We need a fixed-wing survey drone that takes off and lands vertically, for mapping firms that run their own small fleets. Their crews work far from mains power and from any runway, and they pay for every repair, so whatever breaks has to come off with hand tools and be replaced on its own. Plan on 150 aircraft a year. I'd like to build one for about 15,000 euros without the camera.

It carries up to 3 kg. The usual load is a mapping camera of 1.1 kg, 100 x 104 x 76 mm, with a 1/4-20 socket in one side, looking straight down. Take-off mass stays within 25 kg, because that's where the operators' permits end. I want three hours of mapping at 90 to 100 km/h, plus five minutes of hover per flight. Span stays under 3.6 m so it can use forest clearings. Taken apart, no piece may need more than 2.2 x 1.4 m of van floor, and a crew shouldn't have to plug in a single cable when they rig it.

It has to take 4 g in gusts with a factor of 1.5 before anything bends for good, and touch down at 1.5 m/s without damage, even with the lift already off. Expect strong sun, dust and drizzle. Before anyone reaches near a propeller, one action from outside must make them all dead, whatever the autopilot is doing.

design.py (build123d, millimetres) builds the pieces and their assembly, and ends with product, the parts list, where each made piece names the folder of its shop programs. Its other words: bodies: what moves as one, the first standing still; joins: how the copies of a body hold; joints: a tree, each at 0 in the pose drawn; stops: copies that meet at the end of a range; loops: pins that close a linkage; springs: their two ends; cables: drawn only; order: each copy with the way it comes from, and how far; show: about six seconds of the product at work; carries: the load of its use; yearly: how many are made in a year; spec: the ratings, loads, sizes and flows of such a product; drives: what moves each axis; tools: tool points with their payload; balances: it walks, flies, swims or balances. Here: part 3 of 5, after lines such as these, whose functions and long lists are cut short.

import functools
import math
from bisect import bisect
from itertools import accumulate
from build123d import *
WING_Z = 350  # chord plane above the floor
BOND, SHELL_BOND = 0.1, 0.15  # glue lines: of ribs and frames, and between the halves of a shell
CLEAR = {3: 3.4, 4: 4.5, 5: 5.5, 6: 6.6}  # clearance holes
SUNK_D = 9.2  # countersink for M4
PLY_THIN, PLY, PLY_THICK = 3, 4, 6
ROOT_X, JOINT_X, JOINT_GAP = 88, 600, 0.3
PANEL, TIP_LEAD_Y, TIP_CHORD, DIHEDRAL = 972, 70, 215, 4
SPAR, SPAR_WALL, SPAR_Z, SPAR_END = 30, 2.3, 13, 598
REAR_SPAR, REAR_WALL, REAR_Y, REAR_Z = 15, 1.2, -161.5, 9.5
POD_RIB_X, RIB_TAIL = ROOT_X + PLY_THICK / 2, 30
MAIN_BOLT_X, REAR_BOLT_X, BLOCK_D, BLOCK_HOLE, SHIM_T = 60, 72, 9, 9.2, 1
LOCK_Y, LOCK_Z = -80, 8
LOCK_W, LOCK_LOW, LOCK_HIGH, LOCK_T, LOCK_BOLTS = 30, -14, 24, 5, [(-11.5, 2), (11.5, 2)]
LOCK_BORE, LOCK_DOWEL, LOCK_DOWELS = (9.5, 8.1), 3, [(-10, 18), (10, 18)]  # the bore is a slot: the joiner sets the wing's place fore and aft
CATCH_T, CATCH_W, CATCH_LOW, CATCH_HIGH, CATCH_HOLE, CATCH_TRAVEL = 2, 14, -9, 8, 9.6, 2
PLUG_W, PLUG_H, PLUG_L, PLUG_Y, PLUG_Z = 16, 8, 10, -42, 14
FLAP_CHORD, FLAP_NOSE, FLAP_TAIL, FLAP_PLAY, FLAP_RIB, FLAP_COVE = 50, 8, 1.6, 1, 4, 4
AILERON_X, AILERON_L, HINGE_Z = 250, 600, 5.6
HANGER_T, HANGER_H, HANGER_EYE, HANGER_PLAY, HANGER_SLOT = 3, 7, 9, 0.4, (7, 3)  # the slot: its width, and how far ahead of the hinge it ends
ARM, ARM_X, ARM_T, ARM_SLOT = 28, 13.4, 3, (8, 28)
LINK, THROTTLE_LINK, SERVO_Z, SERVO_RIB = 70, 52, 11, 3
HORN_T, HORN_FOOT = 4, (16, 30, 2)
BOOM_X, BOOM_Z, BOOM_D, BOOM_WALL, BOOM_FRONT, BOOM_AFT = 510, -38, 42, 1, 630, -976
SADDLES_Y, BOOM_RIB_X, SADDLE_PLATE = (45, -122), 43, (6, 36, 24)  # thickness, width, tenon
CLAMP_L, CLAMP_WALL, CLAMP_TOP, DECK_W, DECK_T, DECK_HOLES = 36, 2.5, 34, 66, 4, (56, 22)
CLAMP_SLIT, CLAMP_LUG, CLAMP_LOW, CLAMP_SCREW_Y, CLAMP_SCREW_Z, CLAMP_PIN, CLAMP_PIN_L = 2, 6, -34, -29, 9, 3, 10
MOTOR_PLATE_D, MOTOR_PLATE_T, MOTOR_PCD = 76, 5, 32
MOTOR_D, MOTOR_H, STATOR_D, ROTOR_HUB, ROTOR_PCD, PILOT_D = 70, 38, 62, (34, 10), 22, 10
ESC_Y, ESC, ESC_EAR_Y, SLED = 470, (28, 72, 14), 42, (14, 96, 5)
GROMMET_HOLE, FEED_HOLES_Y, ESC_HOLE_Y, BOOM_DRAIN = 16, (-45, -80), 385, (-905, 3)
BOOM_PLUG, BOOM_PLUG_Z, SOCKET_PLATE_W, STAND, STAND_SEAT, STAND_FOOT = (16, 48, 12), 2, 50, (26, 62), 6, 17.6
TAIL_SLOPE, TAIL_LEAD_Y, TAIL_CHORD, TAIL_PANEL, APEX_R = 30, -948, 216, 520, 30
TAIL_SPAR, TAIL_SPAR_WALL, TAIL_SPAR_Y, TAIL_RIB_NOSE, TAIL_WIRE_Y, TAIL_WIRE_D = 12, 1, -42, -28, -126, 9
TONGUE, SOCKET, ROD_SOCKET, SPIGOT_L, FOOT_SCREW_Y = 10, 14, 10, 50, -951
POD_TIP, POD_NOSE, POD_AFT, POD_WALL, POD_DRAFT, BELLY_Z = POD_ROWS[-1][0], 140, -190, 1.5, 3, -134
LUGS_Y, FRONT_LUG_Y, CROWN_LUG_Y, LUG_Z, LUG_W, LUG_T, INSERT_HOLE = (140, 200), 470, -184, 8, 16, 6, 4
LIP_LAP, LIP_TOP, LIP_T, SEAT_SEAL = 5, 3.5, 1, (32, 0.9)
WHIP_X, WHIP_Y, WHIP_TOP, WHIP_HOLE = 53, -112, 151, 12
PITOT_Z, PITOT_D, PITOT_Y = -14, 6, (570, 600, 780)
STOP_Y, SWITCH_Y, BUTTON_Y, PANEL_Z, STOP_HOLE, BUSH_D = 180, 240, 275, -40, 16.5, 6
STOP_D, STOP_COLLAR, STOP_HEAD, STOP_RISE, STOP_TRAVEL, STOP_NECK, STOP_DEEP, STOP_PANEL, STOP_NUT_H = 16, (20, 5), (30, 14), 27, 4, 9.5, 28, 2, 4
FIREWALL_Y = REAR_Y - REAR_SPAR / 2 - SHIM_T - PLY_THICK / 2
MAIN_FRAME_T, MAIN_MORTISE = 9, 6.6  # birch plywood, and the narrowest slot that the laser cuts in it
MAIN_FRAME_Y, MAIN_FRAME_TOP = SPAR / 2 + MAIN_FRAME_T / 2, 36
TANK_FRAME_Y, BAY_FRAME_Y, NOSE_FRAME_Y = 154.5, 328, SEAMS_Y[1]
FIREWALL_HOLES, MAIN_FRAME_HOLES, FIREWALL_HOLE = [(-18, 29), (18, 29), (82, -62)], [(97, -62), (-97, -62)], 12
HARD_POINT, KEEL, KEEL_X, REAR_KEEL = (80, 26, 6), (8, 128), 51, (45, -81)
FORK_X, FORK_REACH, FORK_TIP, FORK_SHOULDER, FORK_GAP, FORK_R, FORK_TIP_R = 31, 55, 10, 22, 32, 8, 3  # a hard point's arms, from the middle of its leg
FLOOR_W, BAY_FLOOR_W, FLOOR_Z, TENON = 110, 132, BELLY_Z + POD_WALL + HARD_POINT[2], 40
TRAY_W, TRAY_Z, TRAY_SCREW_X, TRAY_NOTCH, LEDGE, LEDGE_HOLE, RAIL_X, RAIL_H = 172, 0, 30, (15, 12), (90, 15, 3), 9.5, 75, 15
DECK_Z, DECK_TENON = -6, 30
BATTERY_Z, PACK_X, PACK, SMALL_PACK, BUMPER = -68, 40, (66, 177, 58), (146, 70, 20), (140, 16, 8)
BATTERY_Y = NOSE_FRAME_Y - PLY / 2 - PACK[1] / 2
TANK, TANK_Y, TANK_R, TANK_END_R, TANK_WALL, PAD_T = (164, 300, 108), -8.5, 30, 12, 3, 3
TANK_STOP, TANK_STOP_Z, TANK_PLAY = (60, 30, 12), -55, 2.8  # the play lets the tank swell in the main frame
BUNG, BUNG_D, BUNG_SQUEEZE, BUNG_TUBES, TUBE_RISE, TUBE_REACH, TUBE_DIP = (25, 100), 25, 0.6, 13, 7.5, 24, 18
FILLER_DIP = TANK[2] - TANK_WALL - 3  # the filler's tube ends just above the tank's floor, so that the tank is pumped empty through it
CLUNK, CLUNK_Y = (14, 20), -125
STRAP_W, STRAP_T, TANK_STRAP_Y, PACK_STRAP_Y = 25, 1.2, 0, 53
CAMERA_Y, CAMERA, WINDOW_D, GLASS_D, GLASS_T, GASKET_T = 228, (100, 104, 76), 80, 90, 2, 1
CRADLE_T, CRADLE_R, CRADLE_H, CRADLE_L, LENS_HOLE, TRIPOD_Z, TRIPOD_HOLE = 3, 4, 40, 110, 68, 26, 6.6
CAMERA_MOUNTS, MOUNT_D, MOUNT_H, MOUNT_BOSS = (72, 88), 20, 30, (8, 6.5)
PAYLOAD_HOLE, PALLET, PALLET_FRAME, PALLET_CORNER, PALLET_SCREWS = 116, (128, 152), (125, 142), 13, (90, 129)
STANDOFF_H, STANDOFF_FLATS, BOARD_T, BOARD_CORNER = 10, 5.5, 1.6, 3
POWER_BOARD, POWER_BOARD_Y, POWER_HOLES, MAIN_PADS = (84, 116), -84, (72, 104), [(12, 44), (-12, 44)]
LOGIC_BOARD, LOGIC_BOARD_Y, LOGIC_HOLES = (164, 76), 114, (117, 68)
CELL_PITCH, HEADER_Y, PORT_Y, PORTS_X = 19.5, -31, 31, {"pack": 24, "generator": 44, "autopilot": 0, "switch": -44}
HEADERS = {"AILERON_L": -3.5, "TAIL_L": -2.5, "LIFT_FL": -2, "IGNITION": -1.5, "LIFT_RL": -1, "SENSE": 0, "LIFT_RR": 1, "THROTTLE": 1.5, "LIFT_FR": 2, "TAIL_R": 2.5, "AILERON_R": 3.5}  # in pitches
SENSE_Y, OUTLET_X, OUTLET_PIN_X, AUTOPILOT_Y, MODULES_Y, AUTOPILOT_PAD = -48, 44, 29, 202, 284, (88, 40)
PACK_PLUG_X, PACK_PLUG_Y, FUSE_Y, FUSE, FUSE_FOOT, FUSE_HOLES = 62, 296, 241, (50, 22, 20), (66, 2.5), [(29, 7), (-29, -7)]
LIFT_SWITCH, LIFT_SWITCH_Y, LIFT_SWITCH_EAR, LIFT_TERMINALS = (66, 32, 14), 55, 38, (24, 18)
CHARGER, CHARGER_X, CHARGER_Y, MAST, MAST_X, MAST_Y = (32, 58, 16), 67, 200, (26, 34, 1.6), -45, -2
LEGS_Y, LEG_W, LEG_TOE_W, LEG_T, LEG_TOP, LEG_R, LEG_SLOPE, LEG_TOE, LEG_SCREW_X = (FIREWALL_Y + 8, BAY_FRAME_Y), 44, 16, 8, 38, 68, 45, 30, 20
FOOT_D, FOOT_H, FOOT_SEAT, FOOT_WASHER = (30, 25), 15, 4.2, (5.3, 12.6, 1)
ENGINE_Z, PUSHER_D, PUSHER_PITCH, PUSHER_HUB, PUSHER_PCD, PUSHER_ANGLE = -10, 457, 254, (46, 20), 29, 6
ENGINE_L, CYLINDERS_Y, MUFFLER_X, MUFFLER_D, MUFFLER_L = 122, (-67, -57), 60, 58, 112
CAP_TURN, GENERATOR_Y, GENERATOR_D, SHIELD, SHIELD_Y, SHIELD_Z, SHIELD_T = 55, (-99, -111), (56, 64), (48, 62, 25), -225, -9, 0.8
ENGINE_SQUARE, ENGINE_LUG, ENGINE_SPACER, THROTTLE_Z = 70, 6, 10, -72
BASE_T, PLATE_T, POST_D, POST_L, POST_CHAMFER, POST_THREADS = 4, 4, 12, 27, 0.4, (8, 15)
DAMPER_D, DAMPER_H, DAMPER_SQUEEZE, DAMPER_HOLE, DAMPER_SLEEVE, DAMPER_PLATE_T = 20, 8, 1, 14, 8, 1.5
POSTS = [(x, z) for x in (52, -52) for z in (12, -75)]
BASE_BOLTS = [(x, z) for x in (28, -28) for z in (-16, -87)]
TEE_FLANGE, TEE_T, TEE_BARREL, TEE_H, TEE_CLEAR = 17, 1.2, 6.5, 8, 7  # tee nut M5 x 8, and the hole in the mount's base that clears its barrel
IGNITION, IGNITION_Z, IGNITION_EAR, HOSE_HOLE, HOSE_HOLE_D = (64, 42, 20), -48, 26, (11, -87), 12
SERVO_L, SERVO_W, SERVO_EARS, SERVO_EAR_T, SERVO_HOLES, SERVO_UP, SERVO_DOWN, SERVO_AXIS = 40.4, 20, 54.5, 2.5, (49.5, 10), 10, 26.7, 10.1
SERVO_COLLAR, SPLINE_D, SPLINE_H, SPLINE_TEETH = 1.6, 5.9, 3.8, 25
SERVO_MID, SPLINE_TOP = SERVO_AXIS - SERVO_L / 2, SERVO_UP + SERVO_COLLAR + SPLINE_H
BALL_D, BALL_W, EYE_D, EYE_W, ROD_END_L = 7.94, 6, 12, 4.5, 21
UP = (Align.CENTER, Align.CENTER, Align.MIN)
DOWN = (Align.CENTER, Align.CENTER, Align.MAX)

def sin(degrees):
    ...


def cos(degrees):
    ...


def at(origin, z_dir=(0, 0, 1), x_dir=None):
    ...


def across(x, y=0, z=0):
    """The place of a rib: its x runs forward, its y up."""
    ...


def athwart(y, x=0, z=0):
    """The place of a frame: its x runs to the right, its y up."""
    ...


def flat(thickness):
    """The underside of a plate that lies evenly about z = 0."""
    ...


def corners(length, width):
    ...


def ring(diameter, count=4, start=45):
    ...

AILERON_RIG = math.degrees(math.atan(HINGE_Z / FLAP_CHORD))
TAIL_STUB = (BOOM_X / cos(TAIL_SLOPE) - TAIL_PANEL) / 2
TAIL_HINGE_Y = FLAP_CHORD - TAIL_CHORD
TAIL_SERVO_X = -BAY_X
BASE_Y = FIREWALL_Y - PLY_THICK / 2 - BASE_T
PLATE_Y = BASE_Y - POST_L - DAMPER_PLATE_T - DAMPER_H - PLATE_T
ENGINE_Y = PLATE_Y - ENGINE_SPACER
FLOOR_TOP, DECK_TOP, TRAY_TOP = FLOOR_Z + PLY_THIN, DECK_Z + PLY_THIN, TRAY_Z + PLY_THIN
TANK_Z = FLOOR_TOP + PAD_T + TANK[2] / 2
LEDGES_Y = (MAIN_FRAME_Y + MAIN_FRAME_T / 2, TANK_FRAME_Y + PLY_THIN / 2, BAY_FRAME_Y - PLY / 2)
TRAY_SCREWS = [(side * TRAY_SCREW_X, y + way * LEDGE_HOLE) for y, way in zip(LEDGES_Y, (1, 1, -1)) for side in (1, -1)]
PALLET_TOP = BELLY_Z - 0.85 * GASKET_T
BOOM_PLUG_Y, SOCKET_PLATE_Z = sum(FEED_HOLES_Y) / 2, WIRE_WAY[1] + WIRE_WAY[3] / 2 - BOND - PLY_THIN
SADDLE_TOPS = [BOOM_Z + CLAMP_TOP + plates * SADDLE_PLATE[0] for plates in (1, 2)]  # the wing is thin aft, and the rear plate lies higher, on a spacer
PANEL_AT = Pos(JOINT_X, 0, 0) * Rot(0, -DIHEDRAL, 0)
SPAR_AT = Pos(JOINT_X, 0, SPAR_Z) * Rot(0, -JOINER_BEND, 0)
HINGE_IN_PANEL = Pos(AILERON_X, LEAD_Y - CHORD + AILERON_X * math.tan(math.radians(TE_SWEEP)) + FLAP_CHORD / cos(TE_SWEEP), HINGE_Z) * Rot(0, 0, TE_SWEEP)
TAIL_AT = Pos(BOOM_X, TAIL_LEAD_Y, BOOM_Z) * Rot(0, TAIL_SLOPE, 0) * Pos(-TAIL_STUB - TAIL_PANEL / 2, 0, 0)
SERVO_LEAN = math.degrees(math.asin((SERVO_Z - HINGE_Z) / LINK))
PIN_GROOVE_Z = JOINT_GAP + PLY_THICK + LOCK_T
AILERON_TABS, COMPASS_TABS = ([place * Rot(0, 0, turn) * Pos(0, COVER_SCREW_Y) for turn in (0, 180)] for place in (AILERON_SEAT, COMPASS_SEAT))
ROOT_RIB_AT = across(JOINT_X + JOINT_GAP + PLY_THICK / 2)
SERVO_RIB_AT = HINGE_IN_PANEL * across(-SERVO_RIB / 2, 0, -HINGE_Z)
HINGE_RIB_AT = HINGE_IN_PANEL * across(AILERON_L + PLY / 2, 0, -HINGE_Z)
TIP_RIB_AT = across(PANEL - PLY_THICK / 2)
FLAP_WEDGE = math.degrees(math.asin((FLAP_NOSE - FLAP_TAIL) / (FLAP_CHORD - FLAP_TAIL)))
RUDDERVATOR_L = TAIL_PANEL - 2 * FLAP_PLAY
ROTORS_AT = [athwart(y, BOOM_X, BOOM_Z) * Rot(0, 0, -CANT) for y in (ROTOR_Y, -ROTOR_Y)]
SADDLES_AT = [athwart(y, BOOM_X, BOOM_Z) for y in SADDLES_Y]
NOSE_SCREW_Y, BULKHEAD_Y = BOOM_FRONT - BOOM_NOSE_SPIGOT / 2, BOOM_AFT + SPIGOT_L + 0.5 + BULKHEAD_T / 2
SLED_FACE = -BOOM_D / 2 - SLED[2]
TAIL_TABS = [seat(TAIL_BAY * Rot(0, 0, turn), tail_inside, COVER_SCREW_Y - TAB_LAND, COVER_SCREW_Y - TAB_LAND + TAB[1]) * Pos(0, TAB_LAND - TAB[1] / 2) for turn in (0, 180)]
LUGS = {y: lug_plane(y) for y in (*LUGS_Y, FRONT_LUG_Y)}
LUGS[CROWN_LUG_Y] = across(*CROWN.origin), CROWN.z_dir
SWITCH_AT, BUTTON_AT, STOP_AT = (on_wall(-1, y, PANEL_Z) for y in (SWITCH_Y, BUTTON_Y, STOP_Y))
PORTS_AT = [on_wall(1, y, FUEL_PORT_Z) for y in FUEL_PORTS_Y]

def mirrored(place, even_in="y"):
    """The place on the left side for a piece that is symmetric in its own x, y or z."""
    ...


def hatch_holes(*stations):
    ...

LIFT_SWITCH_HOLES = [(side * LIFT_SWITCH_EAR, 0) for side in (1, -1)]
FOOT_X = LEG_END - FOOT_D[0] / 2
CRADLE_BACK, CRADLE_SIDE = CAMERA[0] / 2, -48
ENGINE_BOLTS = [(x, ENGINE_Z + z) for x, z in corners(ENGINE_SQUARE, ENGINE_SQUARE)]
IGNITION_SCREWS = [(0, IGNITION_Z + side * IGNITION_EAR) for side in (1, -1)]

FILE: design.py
def make_controller():
    width, length, height = ESC
    with BuildPart() as case:
        Box(width, length, height, align=UP)
        fillet(case.edges().filter_by(Axis.Y).group_by(Axis.Z)[-1], 3)
        Box(10, 2 * ESC_EAR_Y + 9, 2, align=UP)
        with Locations((0, ESC_EAR_Y), (0, -ESC_EAR_Y)):
            Hole(CLEAR[3] / 2)
    return case.part


def make_servo_case():
    with BuildPart() as case:
        with Locations((SERVO_MID, 0, SERVO_UP)):
            Box(SERVO_L, SERVO_W, SERVO_UP + SERVO_DOWN, align=DOWN)
        fillet(case.edges().filter_by(Axis.Z), 1)
        with BuildSketch(Plane.XY.offset(4.86), Plane.XY.offset(-17.52)):  # seams between lid, middle and floor
            with Locations((SERVO_MID, 0)):
                Rectangle(SERVO_L + 1, SERVO_W + 1)
                Rectangle(SERVO_L - 0.5, SERVO_W - 0.5, mode=Mode.SUBTRACT)
        extrude(amount=0.25, mode=Mode.SUBTRACT)
        with BuildSketch():
            with Locations((SERVO_MID, 0)):
                RectangleRounded(SERVO_EARS, SERVO_W, 1.6)
                with Locations(*corners(*SERVO_HOLES)):
                    Circle(2.2, mode=Mode.SUBTRACT)
        extrude(amount=SERVO_EAR_T)
        for x, radius in ((0, 6.5), (-8, 5)):
            with Locations((x, 0, SERVO_UP)):
                Cylinder(radius, SERVO_COLLAR, align=UP)
        with Locations((0, 0, SERVO_UP + SERVO_COLLAR)):
            Hole(SPLINE_D / 2 + 0.2, 2)
        with Locations((SERVO_AXIS, 0, 4 - SERVO_DOWN)):
            Box(3, 4.5, 1.9, mode=Mode.SUBTRACT)  # where the lead comes out
    return case.part


def make_servo_output():
    with BuildPart() as output:
        with Locations((0, 0, SPLINE_TOP)):
            Cylinder(SPLINE_D / 2, SPLINE_H + 2, align=DOWN)
            with PolarLocations(SPLINE_D / 2, SPLINE_TEETH):
                Box(0.1 * SPLINE_D, 1.3 * SPLINE_D / SPLINE_TEETH, SPLINE_H - 0.4, align=DOWN, mode=Mode.SUBTRACT)
            Hole(1.5, SPLINE_H + 1)
    return output.part


def lever(shaft, start, end):
    """A shaft along z with the arm of a link, which points along x."""
    with BuildPart() as part:
        with Locations((0, 0, start)):
            Cylinder(shaft / 2, end - start, align=UP)
        with BuildSketch(Plane.XY.offset(ARM_X)):
            Circle(5)
            Polygon((0, -5), (ARM, -3.2), (ARM, 3.2), (0, 5), align=None)
            with Locations((ARM, 0)):
                Circle(3.2)
                Circle(1.5, mode=Mode.SUBTRACT)
        extrude(amount=ARM_T)
    return part.part


def make_servo_arm():
    with BuildPart() as arm:
        add(lever(10, SPLINE_TOP - SPLINE_H + 0.5, ARM_X + ARM_T))
        with Locations((0, 0, SPLINE_TOP)):
            Cylinder(SPLINE_D / 2 + 0.02, SPLINE_H, align=DOWN, mode=Mode.SUBTRACT)
            with PolarLocations(SPLINE_D / 2, SPLINE_TEETH):
                Box(0.5, 0.26, SPLINE_H - 0.5, align=DOWN)
        Hole(CLEAR[3] / 2)
    return arm.part


def make_rod_end():
    with BuildPart() as body:
        Cylinder(EYE_D / 2, EYE_W, rotation=(90, 0, 0))
        fillet(body.edges().filter_by(GeomType.CIRCLE), 0.15 * EYE_W)
        with BuildSketch(Plane.XY.offset(-ROD_END_L)):
            RegularPolygon(3.5, 6, major_radius=False)
        extrude(amount=3)
        with Locations((0, 0, -ROD_END_L)):
            Cylinder(3.25, ROD_END_L - (BALL_D + EYE_D) / 4, align=UP)
            Cylinder(1.5, 10, align=UP, mode=Mode.SUBTRACT)
        with Locations(athwart(EYE_W / 2), athwart(-EYE_W / 2)):
            Cylinder(0.35 * BALL_D + 0.15 * EYE_D, 0.1 * EYE_W, mode=Mode.SUBTRACT)
        Sphere(BALL_D / 2 + 0.03, mode=Mode.SUBTRACT)
    return body.part


def make_rod_end_ball():
    with BuildPart() as ball:
        Sphere(BALL_D / 2)
        Box(BALL_D, BALL_W, BALL_D, mode=Mode.INTERSECT)
        Cylinder(1.5, BALL_W, rotation=(90, 0, 0), mode=Mode.SUBTRACT)
    return ball.part


CARB_Y, CARB = -54, (30, 32, 62)
CARB_FRONT = CARB_Y + CARB[1] / 2


def make_crankcase():
    with BuildPart() as case:
        with BuildSketch(Plane.XZ):
            for turn in (45, -45):
                SlotCenterToCenter(ENGINE_SQUARE * math.sqrt(2), 13, turn)
            Circle(27)
            with Locations(*corners(ENGINE_SQUARE, ENGINE_SQUARE)):
                Circle(CLEAR[5] / 2, mode=Mode.SUBTRACT)
        extrude(amount=ENGINE_LUG)
        with BuildSketch():
            Polygon((0, 0), (0, -114), (16, -114), (19, -94), (26, -86), (26, 0), align=None)
        revolve(axis=Axis.Y)
        for side, y in zip((1, -1), CYLINDERS_Y):
            with Locations((side * 14, y, 0)):
                Box(28, 46, 46)
        with Locations((0, CARB_Y, -20)):
            Box(*CARB, align=DOWN)
            Cylinder(11, CARB[2] + 12, align=DOWN)
        with Locations((0, CARB_Y, -32 - CARB[2])):
            Cylinder(8, 20, align=UP, mode=Mode.SUBTRACT)
        with Locations(athwart(CARB_FRONT, 0, THROTTLE_Z - ENGINE_Z)):
            Cylinder(5, 2 * 14)
            Cylinder(2.55, 2 * 24, mode=Mode.SUBTRACT)
        with Locations(athwart(CARB_FRONT, HOSE_HOLE[0], HOSE_HOLE[1] - ENGINE_Z)):
            Cylinder(2, 8, align=DOWN)
        with Locations(athwart(-114)):
            Hole(7.55, 80)
    return case.part


def make_cylinder():
    with BuildPart() as barrel:
        with Locations(across(28)):
            Cylinder(19, 56, align=UP)
            Box(46, 46, 4, align=UP)
        with BuildSketch(*[Plane.YZ.offset(38 + 5.5 * k) for k in range(9)]):
            RectangleRounded(54, 54, 14)
        extrude(amount=1.8)
        with Locations((MUFFLER_X, 0, 0)):
            Box(20, 48, 28, align=DOWN)
        with Locations(*[at((MUFFLER_X, y, -28), (0, 0, -1)) for y in (17, -17)]):
            Hole(2.5, 10)
    return barrel.part


def make_plug_cap():
    with BuildPart() as cap:
        with Locations(across(0)):
            Cylinder(8, 20, align=UP)
        fillet(cap.edges().group_by(Axis.X)[-1], 4)
        with Locations((12, 0, 0)):
            Cylinder(5, 18, align=DOWN)
    return cap.part


def make_muffler():
    with BuildPart() as can:
        with Locations((0, 0, -4)):
            Cylinder(MUFFLER_D / 2, MUFFLER_L - 4, align=DOWN)
        fillet(can.edges().filter_by(GeomType.CIRCLE), 6)
        Box(20, 48, 6, align=DOWN)
        with Locations((17, 0, 2 - MUFFLER_L)):
            Cylinder(6, 28, align=DOWN)
            Cylinder(5, 28, align=DOWN, mode=Mode.SUBTRACT)
        with Locations(*[at((0, y, -MUFFLER_L), (0, 0, -1)) for y in (17, -17)]):
            CounterBoreHole(CLEAR[5] / 2, 5, MUFFLER_L - 8)
    return can.part


def make_crankshaft():
    with BuildPart() as shaft:
        Cylinder(7.5, 87.9, align=DOWN)
        Cylinder(22, 7, align=DOWN)
        Cylinder(PILOT_D / 2 - 0.02, PUSHER_HUB[1] + 10, align=UP)
        with Locations(*ring(PUSHER_PCD)):
            Hole(2.5, 7)
        with Locations((0, 0, PUSHER_HUB[1] + 10)):
            Hole(2.5, 12)
    return shaft.part


def make_generator_stator():
    """On the crankcase's nose."""
    front, aft = GENERATOR_Y
    with BuildPart() as stator:
        with Locations(athwart(front)):
            Cylinder(GENERATOR_D[0] / 2, front - aft, align=UP)
            with PolarLocations(GENERATOR_D[0] / 2, 18):
                Box(10, 1.6, front - aft, align=UP, mode=Mode.SUBTRACT)
            Cone(18.25, 16.45, front - aft, align=UP, mode=Mode.SUBTRACT)
    return stator.part


def make_generator_rotor():
    """A cup with magnets, on the rim of the propeller's hub."""
    with BuildPart() as cup:
        with Locations((0, 0, -4)):
            Cylinder(GENERATOR_D[1] / 2, 17, align=DOWN)
            Hole(22)
        with Locations((0, 0, -7)):
            Cylinder(GENERATOR_D[0] / 2 + 0.4, 17, align=DOWN, mode=Mode.SUBTRACT)
    return cup.part


def make_throttle_shaft():
    return lever(5, ARM_X, PLATE_Y - ENGINE_Y - CARB_FRONT + 23.9)


def casing(size, radius):
    with BuildPart() as case:
        Box(*size, align=UP)
        fillet(case.edges().filter_by(Axis.Z), radius)
        chamfer(case.edges().group_by(Axis.Z)[-1], 0.8)
    return case.part


def make_ignition_box():
    with BuildPart() as box:
        add(casing(IGNITION, 4))
        Box(12, 2 * IGNITION_EAR + 9, 2.5, align=UP)
        with Locations((0, IGNITION_EAR), (0, -IGNITION_EAR)):
            Hole(CLEAR[3] / 2)
    return box.part


def make_autopilot():
    with BuildPart() as pilot:
        add(casing((94, 44, 16), 3))
        add(casing((38, 38, 32), 4))
        with Locations(*[(side * x, y, 16) for side in (1, -1) for x in (26, 38) for y in (-12, 0, 12)]):
            Box(5, 9, 3, align=DOWN, mode=Mode.SUBTRACT)
    return pilot.part


def make_gnss_antenna():
    with BuildPart() as puck:
        Cylinder(25, 15, align=UP)
        fillet(puck.edges().group_by(Axis.Z)[-1], 8)
    return puck.part


def make_whip():
    with BuildPart() as whip:
        Cylinder(8, 32, align=UP)
        Cylinder(5, WHIP_TOP - DECK_TOP, align=UP)
        fillet(whip.edges().group_by(Axis.Z)[-1], 4)
    return whip.part


def make_pitot():
    aft, front, tip = PITOT_Y
    with BuildPart() as probe:
        with Locations(athwart(tip)):
            Cylinder(PITOT_D / 2, tip - front, align=UP)
        fillet(probe.edges().group_by(Axis.Y)[-1], 2)
        with Locations((0, (aft + front) / 2, 0)):
            Box(20, front - aft, 12)
        with Locations(at((0, tip, 0), (0, 1, 0))):
            Hole(0.8, 10)
    return probe.part


def make_camera():
    with BuildPart() as camera:
        Box(*CAMERA, align=UP)
        fillet(camera.edges(), 4)
        Cylinder(31, 18, align=DOWN)
        with Locations((0, 0, -18)):
            Cylinder(24, 3, align=UP, mode=Mode.SUBTRACT)
        with Locations(across(CAMERA[0] / 2, 0, TRIPOD_Z - CRADLE_T)):
            Hole(6.35 / 2, 7)
    return camera.part


TUBES = ring(BUNG_TUBES, 3, 240)  # feed, vent, filler


def make_bung():
    """Drawn free: the tank's wall squeezes its waist, and its barb spreads inside. Its tubes turn to the right, below the tray."""
    with BuildPart() as bung:
        Cylinder(BUNG_D / 2 + 3, 3, align=UP)
        Cylinder(BUNG_D / 2 + BUNG_SQUEEZE, TANK_WALL, align=DOWN)
        with Locations((0, 0, -TANK_WALL)):
            Cone(BUNG_D / 2 - 1, BUNG_D / 2 + 1.5, 7, align=DOWN)
        for (x, y), dip in zip(TUBES, (TUBE_DIP, 10, FILLER_DIP)):
            with BuildLine(Plane.XZ.offset(-y)) as way:
                FilletPolyline((x, -dip), (x, TUBE_RISE), (TUBE_REACH, TUBE_RISE), radius=4)
            for radius, mode in ((2, Mode.ADD), (1.5, Mode.SUBTRACT)):
                sweep(Pos(x, y, -dip) * Face(Wire.make_circle(radius)), way.wire(), mode=mode)
    return bung.part


def make_clunk():
    """The weighted felt pickup on the feed hose; it follows the petrol."""
    diameter, length = CLUNK
    with BuildPart() as clunk:
        Cylinder(diameter / 2, length)
        fillet(clunk.edges().filter_by(GeomType.CIRCLE), 3)
        Cylinder(2, length / 2 + 7, align=UP)
        Cylinder(1.25, length / 2 + 7, align=UP, mode=Mode.SUBTRACT)
    return clunk.part


PORT_BODY, PORT_NIPPLE = 9, 13


def fuel_port(reach):
    """An elbow that seats behind the wall at z = 0, with its nipple upward; reach: how far it stands out."""
    with BuildPart() as port:
        Cylinder(5.5, PORT_BODY, align=DOWN)
        Cylinder(BUSH_D / 2, 7, align=UP)
        Cylinder(2, reach, align=UP)
        with Locations(at((0, 0, -PORT_BODY / 2 - 1), (0, 1, 0))):
            Cylinder(2, PORT_NIPPLE, align=UP)
            Cylinder(1.25, PORT_NIPPLE, align=UP, mode=Mode.SUBTRACT)
        with Locations((0, 0, reach)):
            Hole(1.25, reach + PORT_BODY - 2)
    return port.part


def make_fuse():
    with BuildPart() as holder:
        add(casing(FUSE, 3))
        Box(FUSE_FOOT[0], FUSE[1], FUSE_FOOT[1], align=UP)
        with Locations(*FUSE_HOLES):
            Hole(CLEAR[3] / 2)
    return holder.part


def make_lift_switch():
    with BuildPart() as case:
        add(casing(LIFT_SWITCH, 3))
        Box(2 * LIFT_SWITCH_EAR + 9, 12, FUSE_FOOT[1], align=UP)
        with Locations(*LIFT_SWITCH_HOLES):
            Hole(CLEAR[3] / 2)
    return case.part


def pack_strap(width, height):
    """A band round the battery tray and what lies on it."""
    with BuildPart() as band:
        with BuildSketch(flat(STRAP_W)):
            with Locations((0, (height - PLY_THIN) / 2)):
                RectangleRounded(width + 2 * STRAP_T, height + PLY_THIN + 2 * STRAP_T, STRAP_T)
                Rectangle(width, height + PLY_THIN, mode=Mode.SUBTRACT)
        extrude(amount=STRAP_W)
    return band.part


def make_tank_strap():
    x, z = TANK[0] / 2 - TANK_R, TANK[2] / 2 - TANK_R
    with BuildPart() as band:
        with BuildSketch(flat(STRAP_W)):
            for grow, mode in ((STRAP_T, Mode.ADD), (0, Mode.SUBTRACT)):
                r, low, edge = TANK_R + grow, FLOOR_Z - TANK_Z - grow, FLOOR_W / 2 + grow / 2
                tangent = (x + r * cos(-52), -z + r * sin(-52))
                half = [Edge.make_line((0, z + r), (x, z + r)), Edge.make_three_point_arc((x, z + r), (x + r * cos(45), z + r * sin(45)), (x + r, z)), Edge.make_line((x + r, z), (x + r, -z)),
                        Edge.make_three_point_arc((x + r, -z), (x + r * cos(-26), -z + r * sin(-26)), tangent), Edge.make_line(tangent, (edge, low)), Edge.make_line((edge, low), (0, low))]
                add(Face(Wire(half + [part.mirror(Plane.YZ) for part in half])), mode=mode)
        extrude(amount=STRAP_W)
    return band.part


def connector_half(size, pins, diameter, male):
    """A keyed plug or socket that mates at z = 0; the plug's body lies above, the socket's below."""
    with BuildPart() as half:
        Box(*size, align=UP if male else DOWN)
        with Locations(*pins):
            Cylinder(diameter / 2 - 0.01 * (not male), size[2] / 2 + 0.5 * (not male), align=DOWN, mode=Mode.ADD if male else Mode.SUBTRACT)
    return half.part


SIX_PINS = [(x, y) for x in (-4, 0, 4) for y in (-1.8, 1.8)]
XT60, XT60_PINS, QS8, QS8_PINS = (15.6, 8, 16), [(3.6, 0), (-3.6, 0)], (34, 15, 26), [(8.5, 0), (-8.5, 0)]
XH3, XH3_PINS, WAY18, WAY18_PINS = (5.8, 9.9, 7), [(0, y) for y in (-2.5, 0, 2.5)], (22, 6, 7), [(2 * k - 8, y) for k in range(9) for y in (-1, 1)]
BOOM_PINS = [(3.5, [(0, y) for y in (-19.5, -12.5, 12.5, 19.5)]), (1, [(x, y) for x in (-2, 2) for y in (-5, -2.5, 0, 2.5, 5)])]  # diameter, places


def boom_connector(male):
    """The plug's body lies above z = 0, the socket's below; the socket's leads leave at its side."""
    width, length, height = BOOM_PLUG
    with BuildPart() as half:
        Box(width, length, height if male else SOCKET_PLATE_Z - BOND - BOOM_PLUG_Z, align=UP if male else DOWN)
        for diameter, places in BOOM_PINS:
            with Locations(*places):
                Cylinder(diameter / 2, 7 if male else 7.5, align=DOWN, mode=Mode.ADD if male else Mode.SUBTRACT)
    return half.part

def make_boom_grommet():
    """As it sits in the boom's wall, about the boom's axis."""
    with BuildPart() as grommet:
        with BuildSketch(Plane.XZ):
            for radius, mode in ((2, Mode.ADD), (0, Mode.SUBTRACT), (-BOOM_WALL, Mode.ADD), (-BOOM_WALL - 2, Mode.SUBTRACT)):
                Circle(BOOM_D / 2 + radius, mode=mode)
        extrude(amount=GROMMET_HOLE, both=True)
        Cylinder(GROMMET_HOLE / 2 + 2.5, BOOM_D, align=UP, mode=Mode.INTERSECT)
        with Locations((0, 0, BOOM_D / 2 - BOOM_WALL - 3)):
            Cylinder(GROMMET_HOLE / 2 - 0.02, 5, align=UP)
        Hole(GROMMET_HOLE / 2 - 2)
    return grommet.part


def panel_grommet(hole, panel):
    with BuildPart() as grommet:
        Cylinder(hole / 2, panel)
        with Locations((0, 0, panel / 2 + 0.75), (0, 0, -panel / 2 - 0.75)):
            Cylinder(hole / 2 + 1, 1.5)
        Hole(hole / 2 - 1.5)
    return grommet.part


def make_damper_rubber():
    """Drawn free, on the engine plate at z = 0: a bolt and a sleeve squeeze two of them onto it, between washers that are wider than its hole."""
    bore, spigot, height = DAMPER_SLEEVE / 2, DAMPER_HOLE / 2, DAMPER_H + DAMPER_SQUEEZE
    with BuildPart() as bush:
        with BuildSketch(Plane.XZ):
            Polygon((spigot - 1.5, 0.3 - PLATE_T / 2), (spigot, 0.3 - PLATE_T / 2), (spigot, 0), (DAMPER_D / 2, 0), (DAMPER_D / 2, height), (bore, height), (bore, height - 3), (spigot - 1.5, 0), align=None)
        revolve(axis=Axis.Z)
    return bush.part


def make_mount_plate():
    """The tapped end of a camera mount."""
    with BuildPart() as plate:
        Cylinder(MOUNT_D / 2, 1, align=UP)
        Cylinder(MOUNT_BOSS[0] / 2, MOUNT_BOSS[1], align=UP)
        Hole(2)
    return plate.part


def make_mount_gel():
    with BuildPart() as gel:
        Cylinder(MOUNT_D / 2, MOUNT_H - 2)
        with Locations((0, 0, MOUNT_H / 2), (0, 0, -MOUNT_H / 2)):
            Cylinder(MOUNT_BOSS[0] / 2, 2 * MOUNT_BOSS[1], mode=Mode.SUBTRACT)
    return gel.part


def make_rubber_foot():
    bore, outside, thick = FOOT_WASHER
    with BuildPart() as foot:
        Cone(FOOT_D[1] / 2, FOOT_D[0] / 2, FOOT_H, align=DOWN)
        fillet(foot.edges().group_by(Axis.Z)[0], 1.5)
        with Locations(at((0, 0, -FOOT_H), (0, 0, -1))):
            CounterBoreHole(bore / 2, 5.5, FOOT_H - FOOT_SEAT)
        with Locations((0, 0, -FOOT_SEAT)):
            Cylinder(outside / 2, thick, align=UP, mode=Mode.SUBTRACT)  # the washer, moulded in
    return foot.part


def make_foot_washer():
    bore, outside, thick = FOOT_WASHER
    with BuildPart() as insert:
        with Locations((0, 0, -FOOT_SEAT)):
            Cylinder(outside / 2, thick, align=UP)
            Hole(bore / 2)
    return insert.part


def make_stop_body():
    with BuildPart() as body:
        Cylinder(STOP_COLLAR[0] / 2, STOP_COLLAR[1], align=UP)
        fillet(body.edges().group_by(Axis.Z)[-1], 1.2)
        Cylinder(STOP_D / 2, STOP_NECK, align=DOWN)
        with Locations((0, 0, STOP_COLLAR[1])):
            Hole(6.7, STOP_TRAVEL + 1)
    return body.part


def make_stop_head():
    diameter, height = STOP_HEAD
    with BuildPart() as head:
        with Locations((0, 0, STOP_RISE)):
            Cylinder(diameter / 2, height, align=DOWN)
            fillet(head.edges().group_by(Axis.Z)[-1], height / 2)
            fillet(head.edges().group_by(Axis.Z)[0], 1.5)
            Cylinder(6.55, STOP_RISE - STOP_COLLAR[1] + 1, align=DOWN)
    return head.part


def make_stop_nut():
    with BuildPart() as ring_nut:
        with Locations((0, 0, -STOP_PANEL)):
            Cylinder(STOP_COLLAR[0] / 2, STOP_NUT_H, align=DOWN)
            Hole(STOP_D / 2)
            with PolarLocations(STOP_COLLAR[0] / 2, 12):
                Hole(1)
    return ring_nut.part


def make_stop_contacts():
    with BuildPart() as contacts:
        with Locations((0, 0, -STOP_NECK)):
            Box(STOP_COLLAR[0], STOP_COLLAR[0], 6, align=DOWN)
            fillet(contacts.edges().filter_by(Axis.Z), 2)
            with GridLocations(8.8, 0, 2, 1):
                Box(8.5, 17.8, STOP_DEEP - STOP_NECK, align=DOWN)
        with Locations(*[(x, y, -STOP_DEEP) for x, y in corners(8.8, 13.3)]):
            Box(2.8, 0.5, 6, align=DOWN)
    return contacts.part


def panel_switch(body, knob):
    """The case seats behind the panel at z = 0; its knob is drawn in one with it"""
    with BuildPart() as switch:
        Box(*body, 10, align=DOWN)
        with Locations((2.4, 0), (-2.4, 0)):
            Box(0.8, 2, 14, align=DOWN)
        Cylinder(BUSH_D / 2, 7, align=UP)
        Cylinder(knob[0] / 2, knob[1], align=UP)
        fillet(switch.edges().group_by(Axis.Z)[-1], 1)
    return switch.part


# ---------------------------------------------------------------- fasteners

def screw(diameter, length, head):
    """head: its outline (radius, height), from the face that bears."""
    with BuildPart() as part:
        with BuildSketch(Plane.XZ):
            Polygon((0, -length), (0.4 * diameter, -length), (diameter / 2, 0.1 * diameter - length), *head, (0, head[-1][1]), align=None)
        revolve(axis=Axis.Z)
        with BuildSketch(Plane.XY.offset(head[-1][1])):
            RegularPolygon(0.32 * diameter, 6, major_radius=False)
        extrude(amount=-0.35 * diameter, mode=Mode.SUBTRACT)
    return part.part


def cap_screw(diameter, length):
    radius = {3: 2.75, 4: 3.5, 5: 4.25, 6: 5}[diameter]
    return screw(diameter, length, [(diameter / 2, 0), (radius, 0), (radius, 0.9 * diameter), (0.9 * radius, diameter)])


def button_screw(diameter, length):
    radius, height = 0.95 * diameter, 0.55 * diameter
    return screw(diameter, length, [(diameter / 2, 0), (radius, 0), (radius, 0.15 * height), (0.85 * radius, 0.55 * height), (0.45 * radius, height)])


def sunk_screw(diameter, length):
    return screw(diameter, length, [(diameter / 2, -0.62 * diameter), (1.12 * diameter, 0)])


def nut(diameter, flats, hexagon, height):
    with BuildPart() as part:
        with BuildSketch():
            RegularPolygon(flats / 2, 6, major_radius=False)
        extrude(amount=hexagon)
        Cylinder(0.46 * flats, height, align=UP)
        Hole(diameter / 2)
    return part.part


def lock_nut(diameter):
    return nut(diameter, *{3: (5.5, 2.4, 4), 4: (7, 3.2, 5), 5: (8, 4.7, 6.2), 6: (10, 5.2, 7)}[diameter])


def make_tee_nut():
    """Its prongs bite into the firewall's tank side, so that the engine's mount is tightened from outside alone."""
    with BuildPart() as tee:
        Cylinder(TEE_FLANGE / 2, TEE_T, align=UP)  # drawn without the four prongs
        with Locations((0, 0, TEE_T)):
            Cylinder(TEE_BARREL / 2, TEE_H, align=DOWN)
        Hole(2.5)
    return tee.part


def make_standoff():
    with BuildPart() as standoff:
        Cylinder(0.59 * STANDOFF_FLATS, STANDOFF_H, align=UP)
        chamfer(standoff.edges().filter_by(GeomType.CIRCLE), 0.08 * STANDOFF_FLATS)
        with BuildSketch():
            RegularPolygon(STANDOFF_FLATS / 2, 6, major_radius=False, rotation=30)
        extrude(amount=STANDOFF_H, mode=Mode.INTERSECT)
        Hole(1.5)
    return standoff.part


def make_clamp_pin():
    with BuildPart() as spring_pin:
        Cylinder(CLAMP_PIN / 2, CLAMP_PIN_L, align=DOWN)
        chamfer(spring_pin.edges().filter_by(GeomType.CIRCLE), 0.6, 0.3)
        Hole(CLAMP_PIN / 2 - 0.6)
        with Locations((0, -CLAMP_PIN / 2, 0)):
            Box(0.36, CLAMP_PIN, CLAMP_PIN_L, align=DOWN, mode=Mode.SUBTRACT)
    return spring_pin.part


def insert(diameter, length):
    with BuildPart() as part:
        Cylinder(diameter / 2 + 0.5, length, align=DOWN)
        Hole(diameter / 2)
    return part.part


def threaded_rod(diameter, length):
    with BuildPart() as part:
        Cylinder(diameter / 2, length, align=DOWN)
    return part.part


def glass(diameter, thickness):
    with BuildPart() as pane:
        Cylinder(diameter / 2, thickness, align=UP)
    return pane.part


def pin(diameter, length):
    with BuildPart() as part:
        Cylinder(diameter / 2, length, align=UP)
        chamfer(part.edges().filter_by(GeomType.CIRCLE), diameter / 10)
    return part.part


# ---------------------------------------------------------------- places

X, Y, Z = Vector(1, 0, 0), Vector(0, 1, 0), Vector(0, 0, 1)
DATUM = Pos(0, 0, WING_Z)
SUNK = SUNK_D / 2 - 4.48  # a countersunk head lies this far under the face


def both(places, even_in="y"):
    """The right side's places, then the left side's."""
    return [*places, *(mirrored(place, even_in) for place in places)]


def linkage(hinge, lean, rig, length, case_turn):
    """The places of a servo and its link. hinge: on the driven axis, with x along it, in the plane of the servo's ears."""
    servo = hinge * Pos(0, length * cos(lean), length * sin(lean))
    case = servo * across(0) * Rot(0, 0, case_turn)
    axis, arms = Plane(hinge).x_dir, [pivot * Rot(rig, 0, 0) for pivot in (servo, hinge)]
    a, b = ((arm * Pos(ARM_X + ARM_T + BALL_W / 2, 0, -ARM)).position for arm in arms)
    along, threaded = (b - a).normalized(), length - 25
    return {"case": [case], "output": [arms[0] * across(0) * Rot(0, 0, -90)], "lever": [arms[1] * across(0) * Rot(0, 0, -90)],
            "ears": [case * Pos(SERVO_MID + x, y, SERVO_EAR_T) for x, y in corners(*SERVO_HOLES)],
            "ends": [at(a, axis, along), at(b, axis, -along)], "rod": [at((a + b + along * threaded) / 2, along)],
            "jam nuts": [at(a + along * ROD_END_L, along), at(b - along * ROD_END_L, -along)],
            "arm screw": [at(a + axis * BALL_W / 2, axis)], "horn screw": [at(b + axis * BALL_W / 2, axis)], "nut": [at(b - axis * (BALL_W / 2 + HORN_T), -axis)]}


AILERON_HINGE, TAIL_HINGE = PANEL_AT * HINGE_IN_PANEL, TAIL_AT * Pos(TAIL_SERVO_X, TAIL_HINGE_Y, 0)
THROTTLE_HINGE = at((0, PLATE_Y, THROTTLE_Z), X, -Y)
LINKS = [linkage(AILERON_HINGE, SERVO_LEAN, AILERON_RIG, LINK, 180), linkage(TAIL_HINGE, 0, 0, LINK, 180)]
LINKS += [{part: [mirrored(place) for place in places] for part, places in link.items()} for link in LINKS]
LINKS += [linkage(THROTTLE_HINGE, 0, 0, THROTTLE_LINK, -90)]
LINK_NAMES = ["right aileron", "right ruddervator", "left aileron", "left ruddervator", "throttle"]
ROTOR_NAMES = ["right front rotor", "right rear rotor", "left front rotor", "left rear rotor"]
BLADE_ANGLES = (-12, -14, -25, 10)


def of_links(part, links=LINKS):
    return [place for link in links for place in link[part]]


AILERON_AT = AILERON_HINGE * Rot(AILERON_RIG, 0, 0) * Pos(AILERON_L / 2, 0, 0)
RUDDERVATOR_AT = TAIL_AT * Pos(0, TAIL_HINGE_Y, 0)
HORN_ON_HINGE = Rot(-FLAP_WEDGE, 0, 0) * Pos(ARM_X + ARM_T - HORN_T / 2, 0, -FLAP_NOSE - BOND) * Rot(0, 180, 0)
OVER = Rot(0, 180, 0)
FOOT_AT = TAIL_AT * Pos(TAIL_PANEL / 2 + TAIL_STUB, 0, 0)
TAIL_PLUG_AT = FOOT_AT * athwart(BOOM_AFT + SPIGOT_L - TAIL_LEAD_Y)
PLUGS_AT = [across(JOINT_X + JOINT_GAP / 2, PLUG_Y, PLUG_Z), TAIL_PLUG_AT]
LOCK_AT = across(JOINT_X - PLY_THICK - LOCK_T, LOCK_Y, LOCK_Z)
CLAMPS_AT = [*ROTORS_AT, *SADDLES_AT]
DECKS_AT = [clamp * at((0, CLAMP_TOP, 0), Y, X) for clamp in CLAMPS_AT]
MOTORS_AT = both([deck * Pos(0, 0, MOTOR_PLATE_T) for deck in DECKS_AT[:2]])
BELLS_AT = [motor * Rot(0, 0, angle) for motor, angle in zip(MOTORS_AT, BLADE_ANGLES)]
ENGINE_AT = Pos(0, ENGINE_Y, ENGINE_Z)
CYLINDERS_AT = [ENGINE_AT * Pos(0, y, 0) * Rot(0, 0, turn) for y, turn in zip(CYLINDERS_Y, (0, 180))]
PUSHER_AT = ENGINE_AT * athwart(-ENGINE_L) * Rot(0, 0, 90 + PUSHER_ANGLE)
PALLET_AT = Pos(0, CAMERA_Y, PALLET_TOP)
CRADLE_AT = PALLET_AT * Pos(0, 0, MOUNT_H)
MOUNTS_AT = [PALLET_AT * Pos(x, y) for x, y in corners(*CAMERA_MOUNTS)]
UNDER_PALLET = [PALLET_AT * Pos(x, y, -PLY) * OVER for pattern in (PALLET_SCREWS, CAMERA_MOUNTS) for x, y in corners(*pattern)]
CAPS_AT = [place * Pos(84, 0, 0) * Rot(hand * CAP_TURN, 0, 0) for place, hand in zip(CYLINDERS_AT, (1, -1))]
POST_END, DAMPER_END = BASE_Y - POST_L, PLATE_Y - DAMPER_H
STANDOFFS_AT = [Pos(x, centre + y, z) for centre, holes, z in ((POWER_BOARD_Y, POWER_HOLES, DECK_TOP), (LOGIC_BOARD_Y, LOGIC_HOLES, TRAY_TOP)) for x, y in corners(*holes)]
POWER_TOP, LOGIC_TOP = (z + STANDOFF_H + BOARD_T for z in (DECK_TOP, TRAY_TOP))
HEADERS_X = {name: CELL_PITCH * pitches for name, pitches in HEADERS.items()}
LEADS_AT = [*(Pos(x, LOGIC_BOARD_Y + HEADER_Y, LOGIC_TOP + XH3[2]) for x in HEADERS_X.values()),
            Pos(PORTS_X["switch"], LOGIC_BOARD_Y + PORT_Y, LOGIC_TOP + XH3[2]) * Rot(0, 0, 90), Pos(0, POWER_BOARD_Y + SENSE_Y, POWER_TOP + XH3[2]) * Rot(0, 0, 90)]
XT60_AT = [*both([across(OUTLET_X, y, POWER_TOP + XT60[1] / 2) for y in FEED_HOLES_Y]), *(Pos(PORTS_X[inlet], LOGIC_BOARD_Y + PORT_Y, LOGIC_TOP + XT60[2]) for inlet in ("pack", "generator"))]
QS8_AT = both([at((PACK_PLUG_X, PACK_PLUG_Y, TRAY_TOP + QS8[1] / 2), Y, X)])
FUSE_AT, LIFT_SWITCH_AT = Pos(0, FUSE_Y, TRAY_TOP), Pos(0, LIFT_SWITCH_Y, TRAY_TOP)
CASE_SCREWS_AT = [case * Pos(x, y) for case, holes in ((FUSE_AT, FUSE_HOLES), (LIFT_SWITCH_AT, LIFT_SWITCH_HOLES)) for x, y in holes]
PORT_AT = Pos(PORTS_X["autopilot"], LOGIC_BOARD_Y + PORT_Y, LOGIC_TOP + WAY18[2])
PACK_Z = BATTERY_Z + PLY_THIN
MAST_AT = Pos(MAST_X, MAST_Y, SPAR_Z + SPAR / 2)
GNSS_AT = [Pos(0, NOSE_FRAME_Y + 40, PITOT_Z + 6 + PLY_THIN), MAST_AT * Pos(0, 0, MAST[1])]
BEHIND_WALL = Pos(0, 0, -POD_WALL - BOND)
CLUNK_AT = at((BUNG[0], CLUNK_Y, TANK_Z - TANK[2] / 2 + TANK_WALL + CLUNK[0] / 2 + BOND), Y)
BOOM_PLUG_AT = Pos(BOOM_X, BOOM_PLUG_Y, BOOM_PLUG_Z) * OVER
CONTROLLERS_AT = [Pos(BOOM_X, end * ESC_Y, BOOM_Z + SLED_FACE) * OVER for end in (1, -1)]
WING_BOLTS_AT = [*both([at((MAIN_BOLT_X, MAIN_FRAME_Y + MAIN_FRAME_T / 2, SPAR_Z), Y)]), *both([athwart(FIREWALL_Y - PLY_THICK / 2, REAR_BOLT_X, REAR_Z)])]
HATCH_SCREWS_AT = [*hatch_holes(LUGS_Y[1], FRONT_LUG_Y), *hatch_holes(LUGS_Y[0], CROWN_LUG_Y)]
WING_NUTS_AT = [place * Pos(0, 0, -grip) * OVER for place, grip in zip(WING_BOLTS_AT, [MAIN_FRAME_T + SPAR] * 2 + [PLY_THICK + SHIM_T + REAR_SPAR] * 2)]
LEG_SCREWS_AT = [at((side * LEG_SCREW_X, y, BELLY_Z - LEG_T), -Z) for y in LEGS_Y for side in (1, -1)]
TABS_AT = [[*(PANEL_AT * tab for tab in AILERON_TABS), *(TAIL_AT * tab for tab in TAIL_TABS)], [PANEL_AT * tab for tab in COMPASS_TABS]]  # of the servos' covers, and of the compass's
FLAPS_AT = [(AILERON_AT, AILERON_L - 2 * FLAP_PLAY), (RUDDERVATOR_AT, RUDDERVATOR_L)]
MIDDLE_RIB_X = (HANGER_T + FLAP_RIB) / 2 + HANGER_PLAY
NOSE_AT, BULKHEAD_AT = at((BOOM_X, BOOM_FRONT, BOOM_Z), Y, -Z), FOOT_AT * athwart(BULKHEAD_Y - TAIL_LEAD_Y)
FEET_AT = [Pos(side * FOOT_X, y, FOOT_H - WING_Z) for y in LEGS_Y for side in (1, -1)]

PLACES = {
    # pod
    **{name: [Pos()] for name in ("Hull", "Nose cap", "Front hatch", "Hatch seal", "Rear hatch", "Whip boot")}, "Seat seal": both([Pos(ROOT_X + SEAT_SEAL[0] / 2, 0, 0)], "x"),
    "Firewall": [athwart(FIREWALL_Y)], "Main frame": [athwart(MAIN_FRAME_Y)], "Tank frame": [athwart(TANK_FRAME_Y)], "Bay frame": [athwart(BAY_FRAME_Y)], "Nose frame": [athwart(NOSE_FRAME_Y)],
    "Floor": [Pos(0, 0, FLOOR_Z + PLY_THIN / 2)], "Power deck": [Pos(0, 0, DECK_Z + PLY_THIN / 2)], "Avionics tray": [Pos(0, 0, TRAY_Z + PLY_THIN / 2)],
    "Battery tray": [Pos(0, 0, BATTERY_Z + PLY_THIN / 2)], "Nose shelf": [Pos(0, NOSE_FRAME_Y + PLY / 2, PITOT_Z + 6 + PLY_THIN / 2)],
    "Tray ledge": [Pos(0, LEDGES_Y[0], TRAY_Z - LEDGE[2]), Pos(0, LEDGES_Y[1], TRAY_Z) * OVER, Pos(0, LEDGES_Y[2], TRAY_Z) * Rot(180, 0, 0)],
    "Tray screw": [Pos(x, y, TRAY_TOP) for x, y in TRAY_SCREWS], "Tray rail": both([across(RAIL_X, sum(LEDGES_Y[1:]) / 2, TRAY_Z - RAIL_H / 2)], "z"),
    "Hatch lug": both([LUGS[y][0] for y in LUGS_Y], "z"), "Front hatch lug": both([LUGS[FRONT_LUG_Y][0]], "z"), "Crown lug": [LUGS[CROWN_LUG_Y][0]],
    "Hatch washer": HATCH_SCREWS_AT, "Hatch screw": [place * Pos(0, 0, 0.85 * GASKET_T) for place in HATCH_SCREWS_AT], "Lug insert": [place * Pos(0, 0, -POD_WALL - 2 * BOND) for place in HATCH_SCREWS_AT],
    "Hard point": [Pos(0, y, FLOOR_Z - HARD_POINT[2] / 2) for y in LEGS_Y], "Leg bow": [Pos(0, y, BELLY_Z - LEG_T / 2) for y in LEGS_Y],
    "Leg washer": LEG_SCREWS_AT, "Leg screw": [place * Pos(0, 0, 1) for place in LEG_SCREWS_AT],
    "Keel": both([Pos(KEEL_X, (LEDGES_Y[0] + TANK_FRAME_Y - PLY_THIN / 2) / 2, FLOOR_Z - HARD_POINT[2] / 2), Pos(*REAR_KEEL, FLOOR_Z - HARD_POINT[2] / 2)]),
    "Leg knee": both([across(FORK_X, BAY_FRAME_Y + PLY / 2)], "z"),
    "Rubber foot": FEET_AT, "Foot washer": FEET_AT, "Foot screw": [place * Pos(0, 0, -FOOT_SEAT) * OVER for place in FEET_AT],
    # fuel, camera, batteries, avionics
    "Fuel tank": [Pos(0, TANK_Y, TANK_Z)], "Tank pad": [Pos(0, TANK_Y, FLOOR_TOP + PAD_T / 2)], "Tank strap": [athwart(TANK_STRAP_Y, 0, TANK_Z)],
    "Tank stop": [at((0, FIREWALL_Y + PLY_THICK / 2, TANK_STOP_Z), Y, X), athwart(TANK_FRAME_Y - PLY_THIN / 2, 0, TANK_STOP_Z)],
    "Tank bung": [Pos(*BUNG, TANK_Z + TANK[2] / 2)], "Fuel clunk": [CLUNK_AT], "Filler valve": [PORTS_AT[0] * BEHIND_WALL], "Vent nipple": [PORTS_AT[1] * BEHIND_WALL],
    "Firewall grommet": [athwart(FIREWALL_Y, x, z) for x, z in FIREWALL_HOLES], "Frame grommet": [athwart(MAIN_FRAME_Y, *MAIN_FRAME_HOLES[0])],
    "Pallet frame": [Pos(0, CAMERA_Y, FLOOR_Z - HARD_POINT[2] / 2)], "Pallet gasket": [Pos(0, CAMERA_Y, BELLY_Z - GASKET_T / 2)], "Payload pallet": [PALLET_AT * Pos(0, 0, -PLY / 2)],
    "Pallet washer": UNDER_PALLET, "Pallet screw": [place * Pos(0, 0, 0.8) for place in UNDER_PALLET[:4]], "Mount screw": [place * Pos(0, 0, 0.8) for place in UNDER_PALLET[4:]],
    "Window gasket": [PALLET_AT * Pos(0, 0, GASKET_T / 2)], "Camera window": [PALLET_AT * Pos(0, 0, GASKET_T)],
    "Camera cradle": [CRADLE_AT], "Camera": [CRADLE_AT * Pos(0, 0, CRADLE_T)], "Tripod screw": [CRADLE_AT * across(CRADLE_BACK + CRADLE_T, 0, TRIPOD_Z)],
    "Hose grommet": [athwart(PLATE_Y + PLATE_T / 2, *HOSE_HOLE)], "Tail grommet": both([TAIL_AT * across(TAIL_SERVO_X - SERVO_RIB / 2, TAIL_WIRE_Y)]),
    "Mount gel": [place * Pos(0, 0, MOUNT_H / 2) for place in MOUNTS_AT], "Mount plate": [end for place in MOUNTS_AT for end in (place, place * Pos(0, 0, MOUNT_H) * OVER)],
    "Cradle screw": [place * Pos(0, 0, MOUNT_H + CRADLE_T - SUNK) for place in MOUNTS_AT],
    "Lift pack": both([Pos(PACK_X, BATTERY_Y, PACK_Z)]), "Pack strap": both([athwart(BATTERY_Y + side * PACK_STRAP_Y, PACK_X, PACK_Z) for side in (1, -1)], "x"),
    "Avionics pack": [Pos(0, BATTERY_Y, PACK_Z + PACK[2])], "Stack strap": [athwart(BATTERY_Y, 0, PACK_Z)], "Pack bumper": [Pos(0, BAY_FRAME_Y + PLY / 2, PACK_Z)],
    "Power board": [Pos(0, POWER_BOARD_Y, POWER_TOP - BOARD_T)], "Regulator board": [Pos(0, LOGIC_BOARD_Y, LOGIC_TOP - BOARD_T)], "Standoff": STANDOFFS_AT,
    "Standoff screw": [place * Pos(0, 0, -PLY_THIN) * OVER for place in STANDOFFS_AT], "Board screw": [place * Pos(0, 0, STANDOFF_H + BOARD_T) for place in STANDOFFS_AT],
    "Lead socket": LEADS_AT, "Lead plug": LEADS_AT, "Power socket": XT60_AT, "Power plug": XT60_AT, "Pack socket": QS8_AT, "Pack plug": QS8_AT,
    "Lift fuse": [FUSE_AT], "Lift switch": [LIFT_SWITCH_AT], "Generator regulator": [Pos(CHARGER_X, CHARGER_Y, TRAY_TOP)],
    "Fuse screw": [place * Pos(0, 0, FUSE_FOOT[1]) for place in CASE_SCREWS_AT], "Fuse nut": [place * Pos(0, 0, -PLY_THIN) * OVER for place in CASE_SCREWS_AT],
    "Autopilot socket": [PORT_AT], "Autopilot plug": [PORT_AT],
    "Autopilot pad": [Pos(0, AUTOPILOT_Y, TRAY_TOP + PAD_T / 2)], "Autopilot": [Pos(0, AUTOPILOT_Y, TRAY_TOP + PAD_T)],
    "Data radio": [Pos(22, MODULES_Y, TRAY_TOP)], "RTK receiver": [Pos(-22, MODULES_Y, TRAY_TOP)], "Antenna mast": [MAST_AT], "GNSS antenna": GNSS_AT,
    "Radio whip": [Pos(WHIP_X, WHIP_Y, DECK_TOP)], "Pitot probe": [Pos(0, 0, PITOT_Z)], "Panel nut": [SWITCH_AT, BUTTON_AT, *PORTS_AT],
    "Ignition switch": [SWITCH_AT * BEHIND_WALL], "Arming button": [BUTTON_AT * BEHIND_WALL],
    "Stop body": [STOP_AT], "Stop head": [STOP_AT], "Stop contacts": [STOP_AT], "Stop nut": [STOP_AT * BEHIND_WALL * Pos(0, 0, STOP_PANEL - BOND)],
    # engine
    "Mount base": [athwart(BASE_Y + BASE_T / 2)], "Mount post": [athwart(BASE_Y, x, z) for x, z in POSTS], "Engine plate": [athwart(PLATE_Y + PLATE_T / 2)],
    "Post screw": [at((x, BASE_Y + BASE_T - SUNK, z), Y) for x, z in POSTS], "Base nut": [at((x, FIREWALL_Y + PLY_THICK / 2, z), Y) for x, z in BASE_BOLTS],
    "Base washer": [athwart(BASE_Y, x, z) for x, z in BASE_BOLTS], "Base bolt": [athwart(BASE_Y - 1, x, z) for x, z in BASE_BOLTS],
    "Damper rubber": [*(at((x, PLATE_Y + PLATE_T, z), Y) for x, z in POSTS), *(athwart(PLATE_Y, x, z) for x, z in POSTS)],
    "Damper plate": [athwart(y, x, z) for y in (POST_END, DAMPER_END) for x, z in POSTS],
    **{name: [athwart(y - DAMPER_PLATE_T, x, z) for x, z in POSTS] for name, y in (("Damper sleeve", POST_END), ("Damper bolt", DAMPER_END))},
    "Heat shield": [Rot(0, 0, turn) * Pos(ROOT_X - BOND - SHIELD_T, hand * SHIELD_Y, SHIELD_Z) for turn, hand in ((0, 1), (180, -1))],
    "Ignition box": [athwart(BASE_Y, 0, IGNITION_Z)], "Ignition screw": [athwart(BASE_Y - 2.5, x, z) for x, z in IGNITION_SCREWS],
    "Engine spacer": [athwart(PLATE_Y, x, z) for x, z in ENGINE_BOLTS], "Engine bolt": [athwart(ENGINE_Y - ENGINE_LUG, x, z) for x, z in ENGINE_BOLTS],
    "Engine nut": [at((x, PLATE_Y + PLATE_T, z), Y) for x, z in ENGINE_BOLTS],
    "Crankcase": [ENGINE_AT], "Cylinder": CYLINDERS_AT, "Plug cap": CAPS_AT, "Generator stator": [ENGINE_AT], "Generator rotor": [PUSHER_AT],
    "Muffler": [place * Pos(MUFFLER_X, 0, -28) for place in CYLINDERS_AT], "Muffler screw": [place * at((MUFFLER_X, y, -36), -Z) for place in CYLINDERS_AT for y in (17, -17)],
    "Crankshaft": [PUSHER_AT], "Throttle shaft": LINKS[4]["lever"], "Pusher propeller": [PUSHER_AT], "Pusher plate": [PUSHER_AT * Pos(0, 0, PUSHER_HUB[1])],
    "Pusher screw": [PUSHER_AT * Pos(x, y, PUSHER_HUB[1] + 4) for x, y in ring(PUSHER_PCD)],
    "Spinner": [PUSHER_AT * Pos(0, 0, PUSHER_HUB[1] + 4)], "Spinner screw": [PUSHER_AT * Pos(0, 0, PUSHER_HUB[1] + 22)],
    # centre wing
    "Main spar block": both([athwart(-SPAR / 2, MAIN_BOLT_X, SPAR_Z)]), "Rear spar block": both([at((REAR_BOLT_X, REAR_Y + REAR_SPAR / 2, REAR_Z), Y)]),
    "Main spar": [Pos(0, 0, SPAR_Z)], "Rear spar": [Pos(0, REAR_Y, REAR_Z)], "Inner top skin": [Pos(), Pos(-ROOT_X - JOINT_X, 0, 0)],
    "Right inner bottom skin": [Pos()], "Left inner bottom skin": [Pos()],
    "Pod rib": both([across(POD_RIB_X)], "z"), "Boom rib": both([across(BOOM_X + side * BOOM_RIB_X) for side in (-1, 1)], "z"),
    "End rib": both([across(JOINT_X - PLY_THICK / 2)], "z"), "Saddle plate": both([Pos(BOOM_X, y, top - SADDLE_PLATE[0] / 2) for y, top in zip(SADDLES_Y, SADDLE_TOPS)]),
    "Saddle spacer": both([DECKS_AT[3] * Pos(0, 0, SADDLE_PLATE[0] / 2)]), "Socket plate": both([Pos(BOOM_X, BOOM_PLUG_Y, SOCKET_PLATE_Z + PLY_THIN / 2)]), "Boom socket": both([BOOM_PLUG_AT]),
    "Wing core": both([Pos((POD_RIB_X + BOOM_X - BOOM_RIB_X) / 2, 0, 0)], "x"), "Saddle core": both([Pos(BOOM_X, 0, 0)], "x"),
    "Wing shim": both([athwart(REAR_Y - REAR_SPAR / 2, REAR_BOLT_X, REAR_Z)]), "Lock dowel": both([LOCK_AT * Pos(y, z, -LOCK_T) for y, z in LOCK_DOWELS]),
    "Frame washer": WING_BOLTS_AT, "Wing washer": WING_NUTS_AT, "Main wing bolt": [place * Pos(0, 0, 1.6) for place in WING_BOLTS_AT[:2]], "Rear wing bolt": [place * Pos(0, 0, 1.6) for place in WING_BOLTS_AT[2:]],
    "Wing nut": [place * Pos(0, 0, 1.6) for place in WING_NUTS_AT],
    "Lock half": both([LOCK_AT * OVER, LOCK_AT], "x"), "Lock catch": both([LOCK_AT], "x"), "Lock spring": both([Pos(LOCK_AT.position + Z * CATCH_HIGH)]),
    "Lock bolt": both([LOCK_AT * Pos(y, z, LOCK_T + PLY_THICK) for y, z in LOCK_BOLTS]), "Lock nut": both([LOCK_AT * Pos(y, z, -LOCK_T) * OVER for y, z in LOCK_BOLTS]),
    "Lock pin": both([LOCK_AT * Pos(0, 0, PIN_GROOVE_Z) * OVER]), "Pin washer": both([LOCK_AT * Pos(0, 0, PIN_GROOVE_Z + PLY_THICK)]),
    "Pin nut": both([LOCK_AT * Pos(0, 0, PIN_GROOVE_Z + PLY_THICK + 1.6)]), "Joint socket": both(PLUGS_AT), "Joint plug": both(PLUGS_AT),
    # outer wings
    **{f"{side} outer {piece}": [place] for side, place in zip(("Right", "Left"), both([PANEL_AT], "x")) for piece in ("top skin", "bottom skin", "core")},
    **{f"{side} winglet": [place] for side, place in zip(("Right", "Left"), both([PANEL_AT * Pos(PANEL, 0, 0)], "x"))},
    "Joiner": both([Pos(JOINT_X, 0, SPAR_Z)]), "Outer spar": both([SPAR_AT]), "Root rib": both([ROOT_RIB_AT], "z"),
    "Aileron servo rib": both([PANEL_AT * SERVO_RIB_AT], "z"), "Hinge rib": both([PANEL_AT * HINGE_RIB_AT], "z"), "Tip rib": both([PANEL_AT * TIP_RIB_AT], "z"),
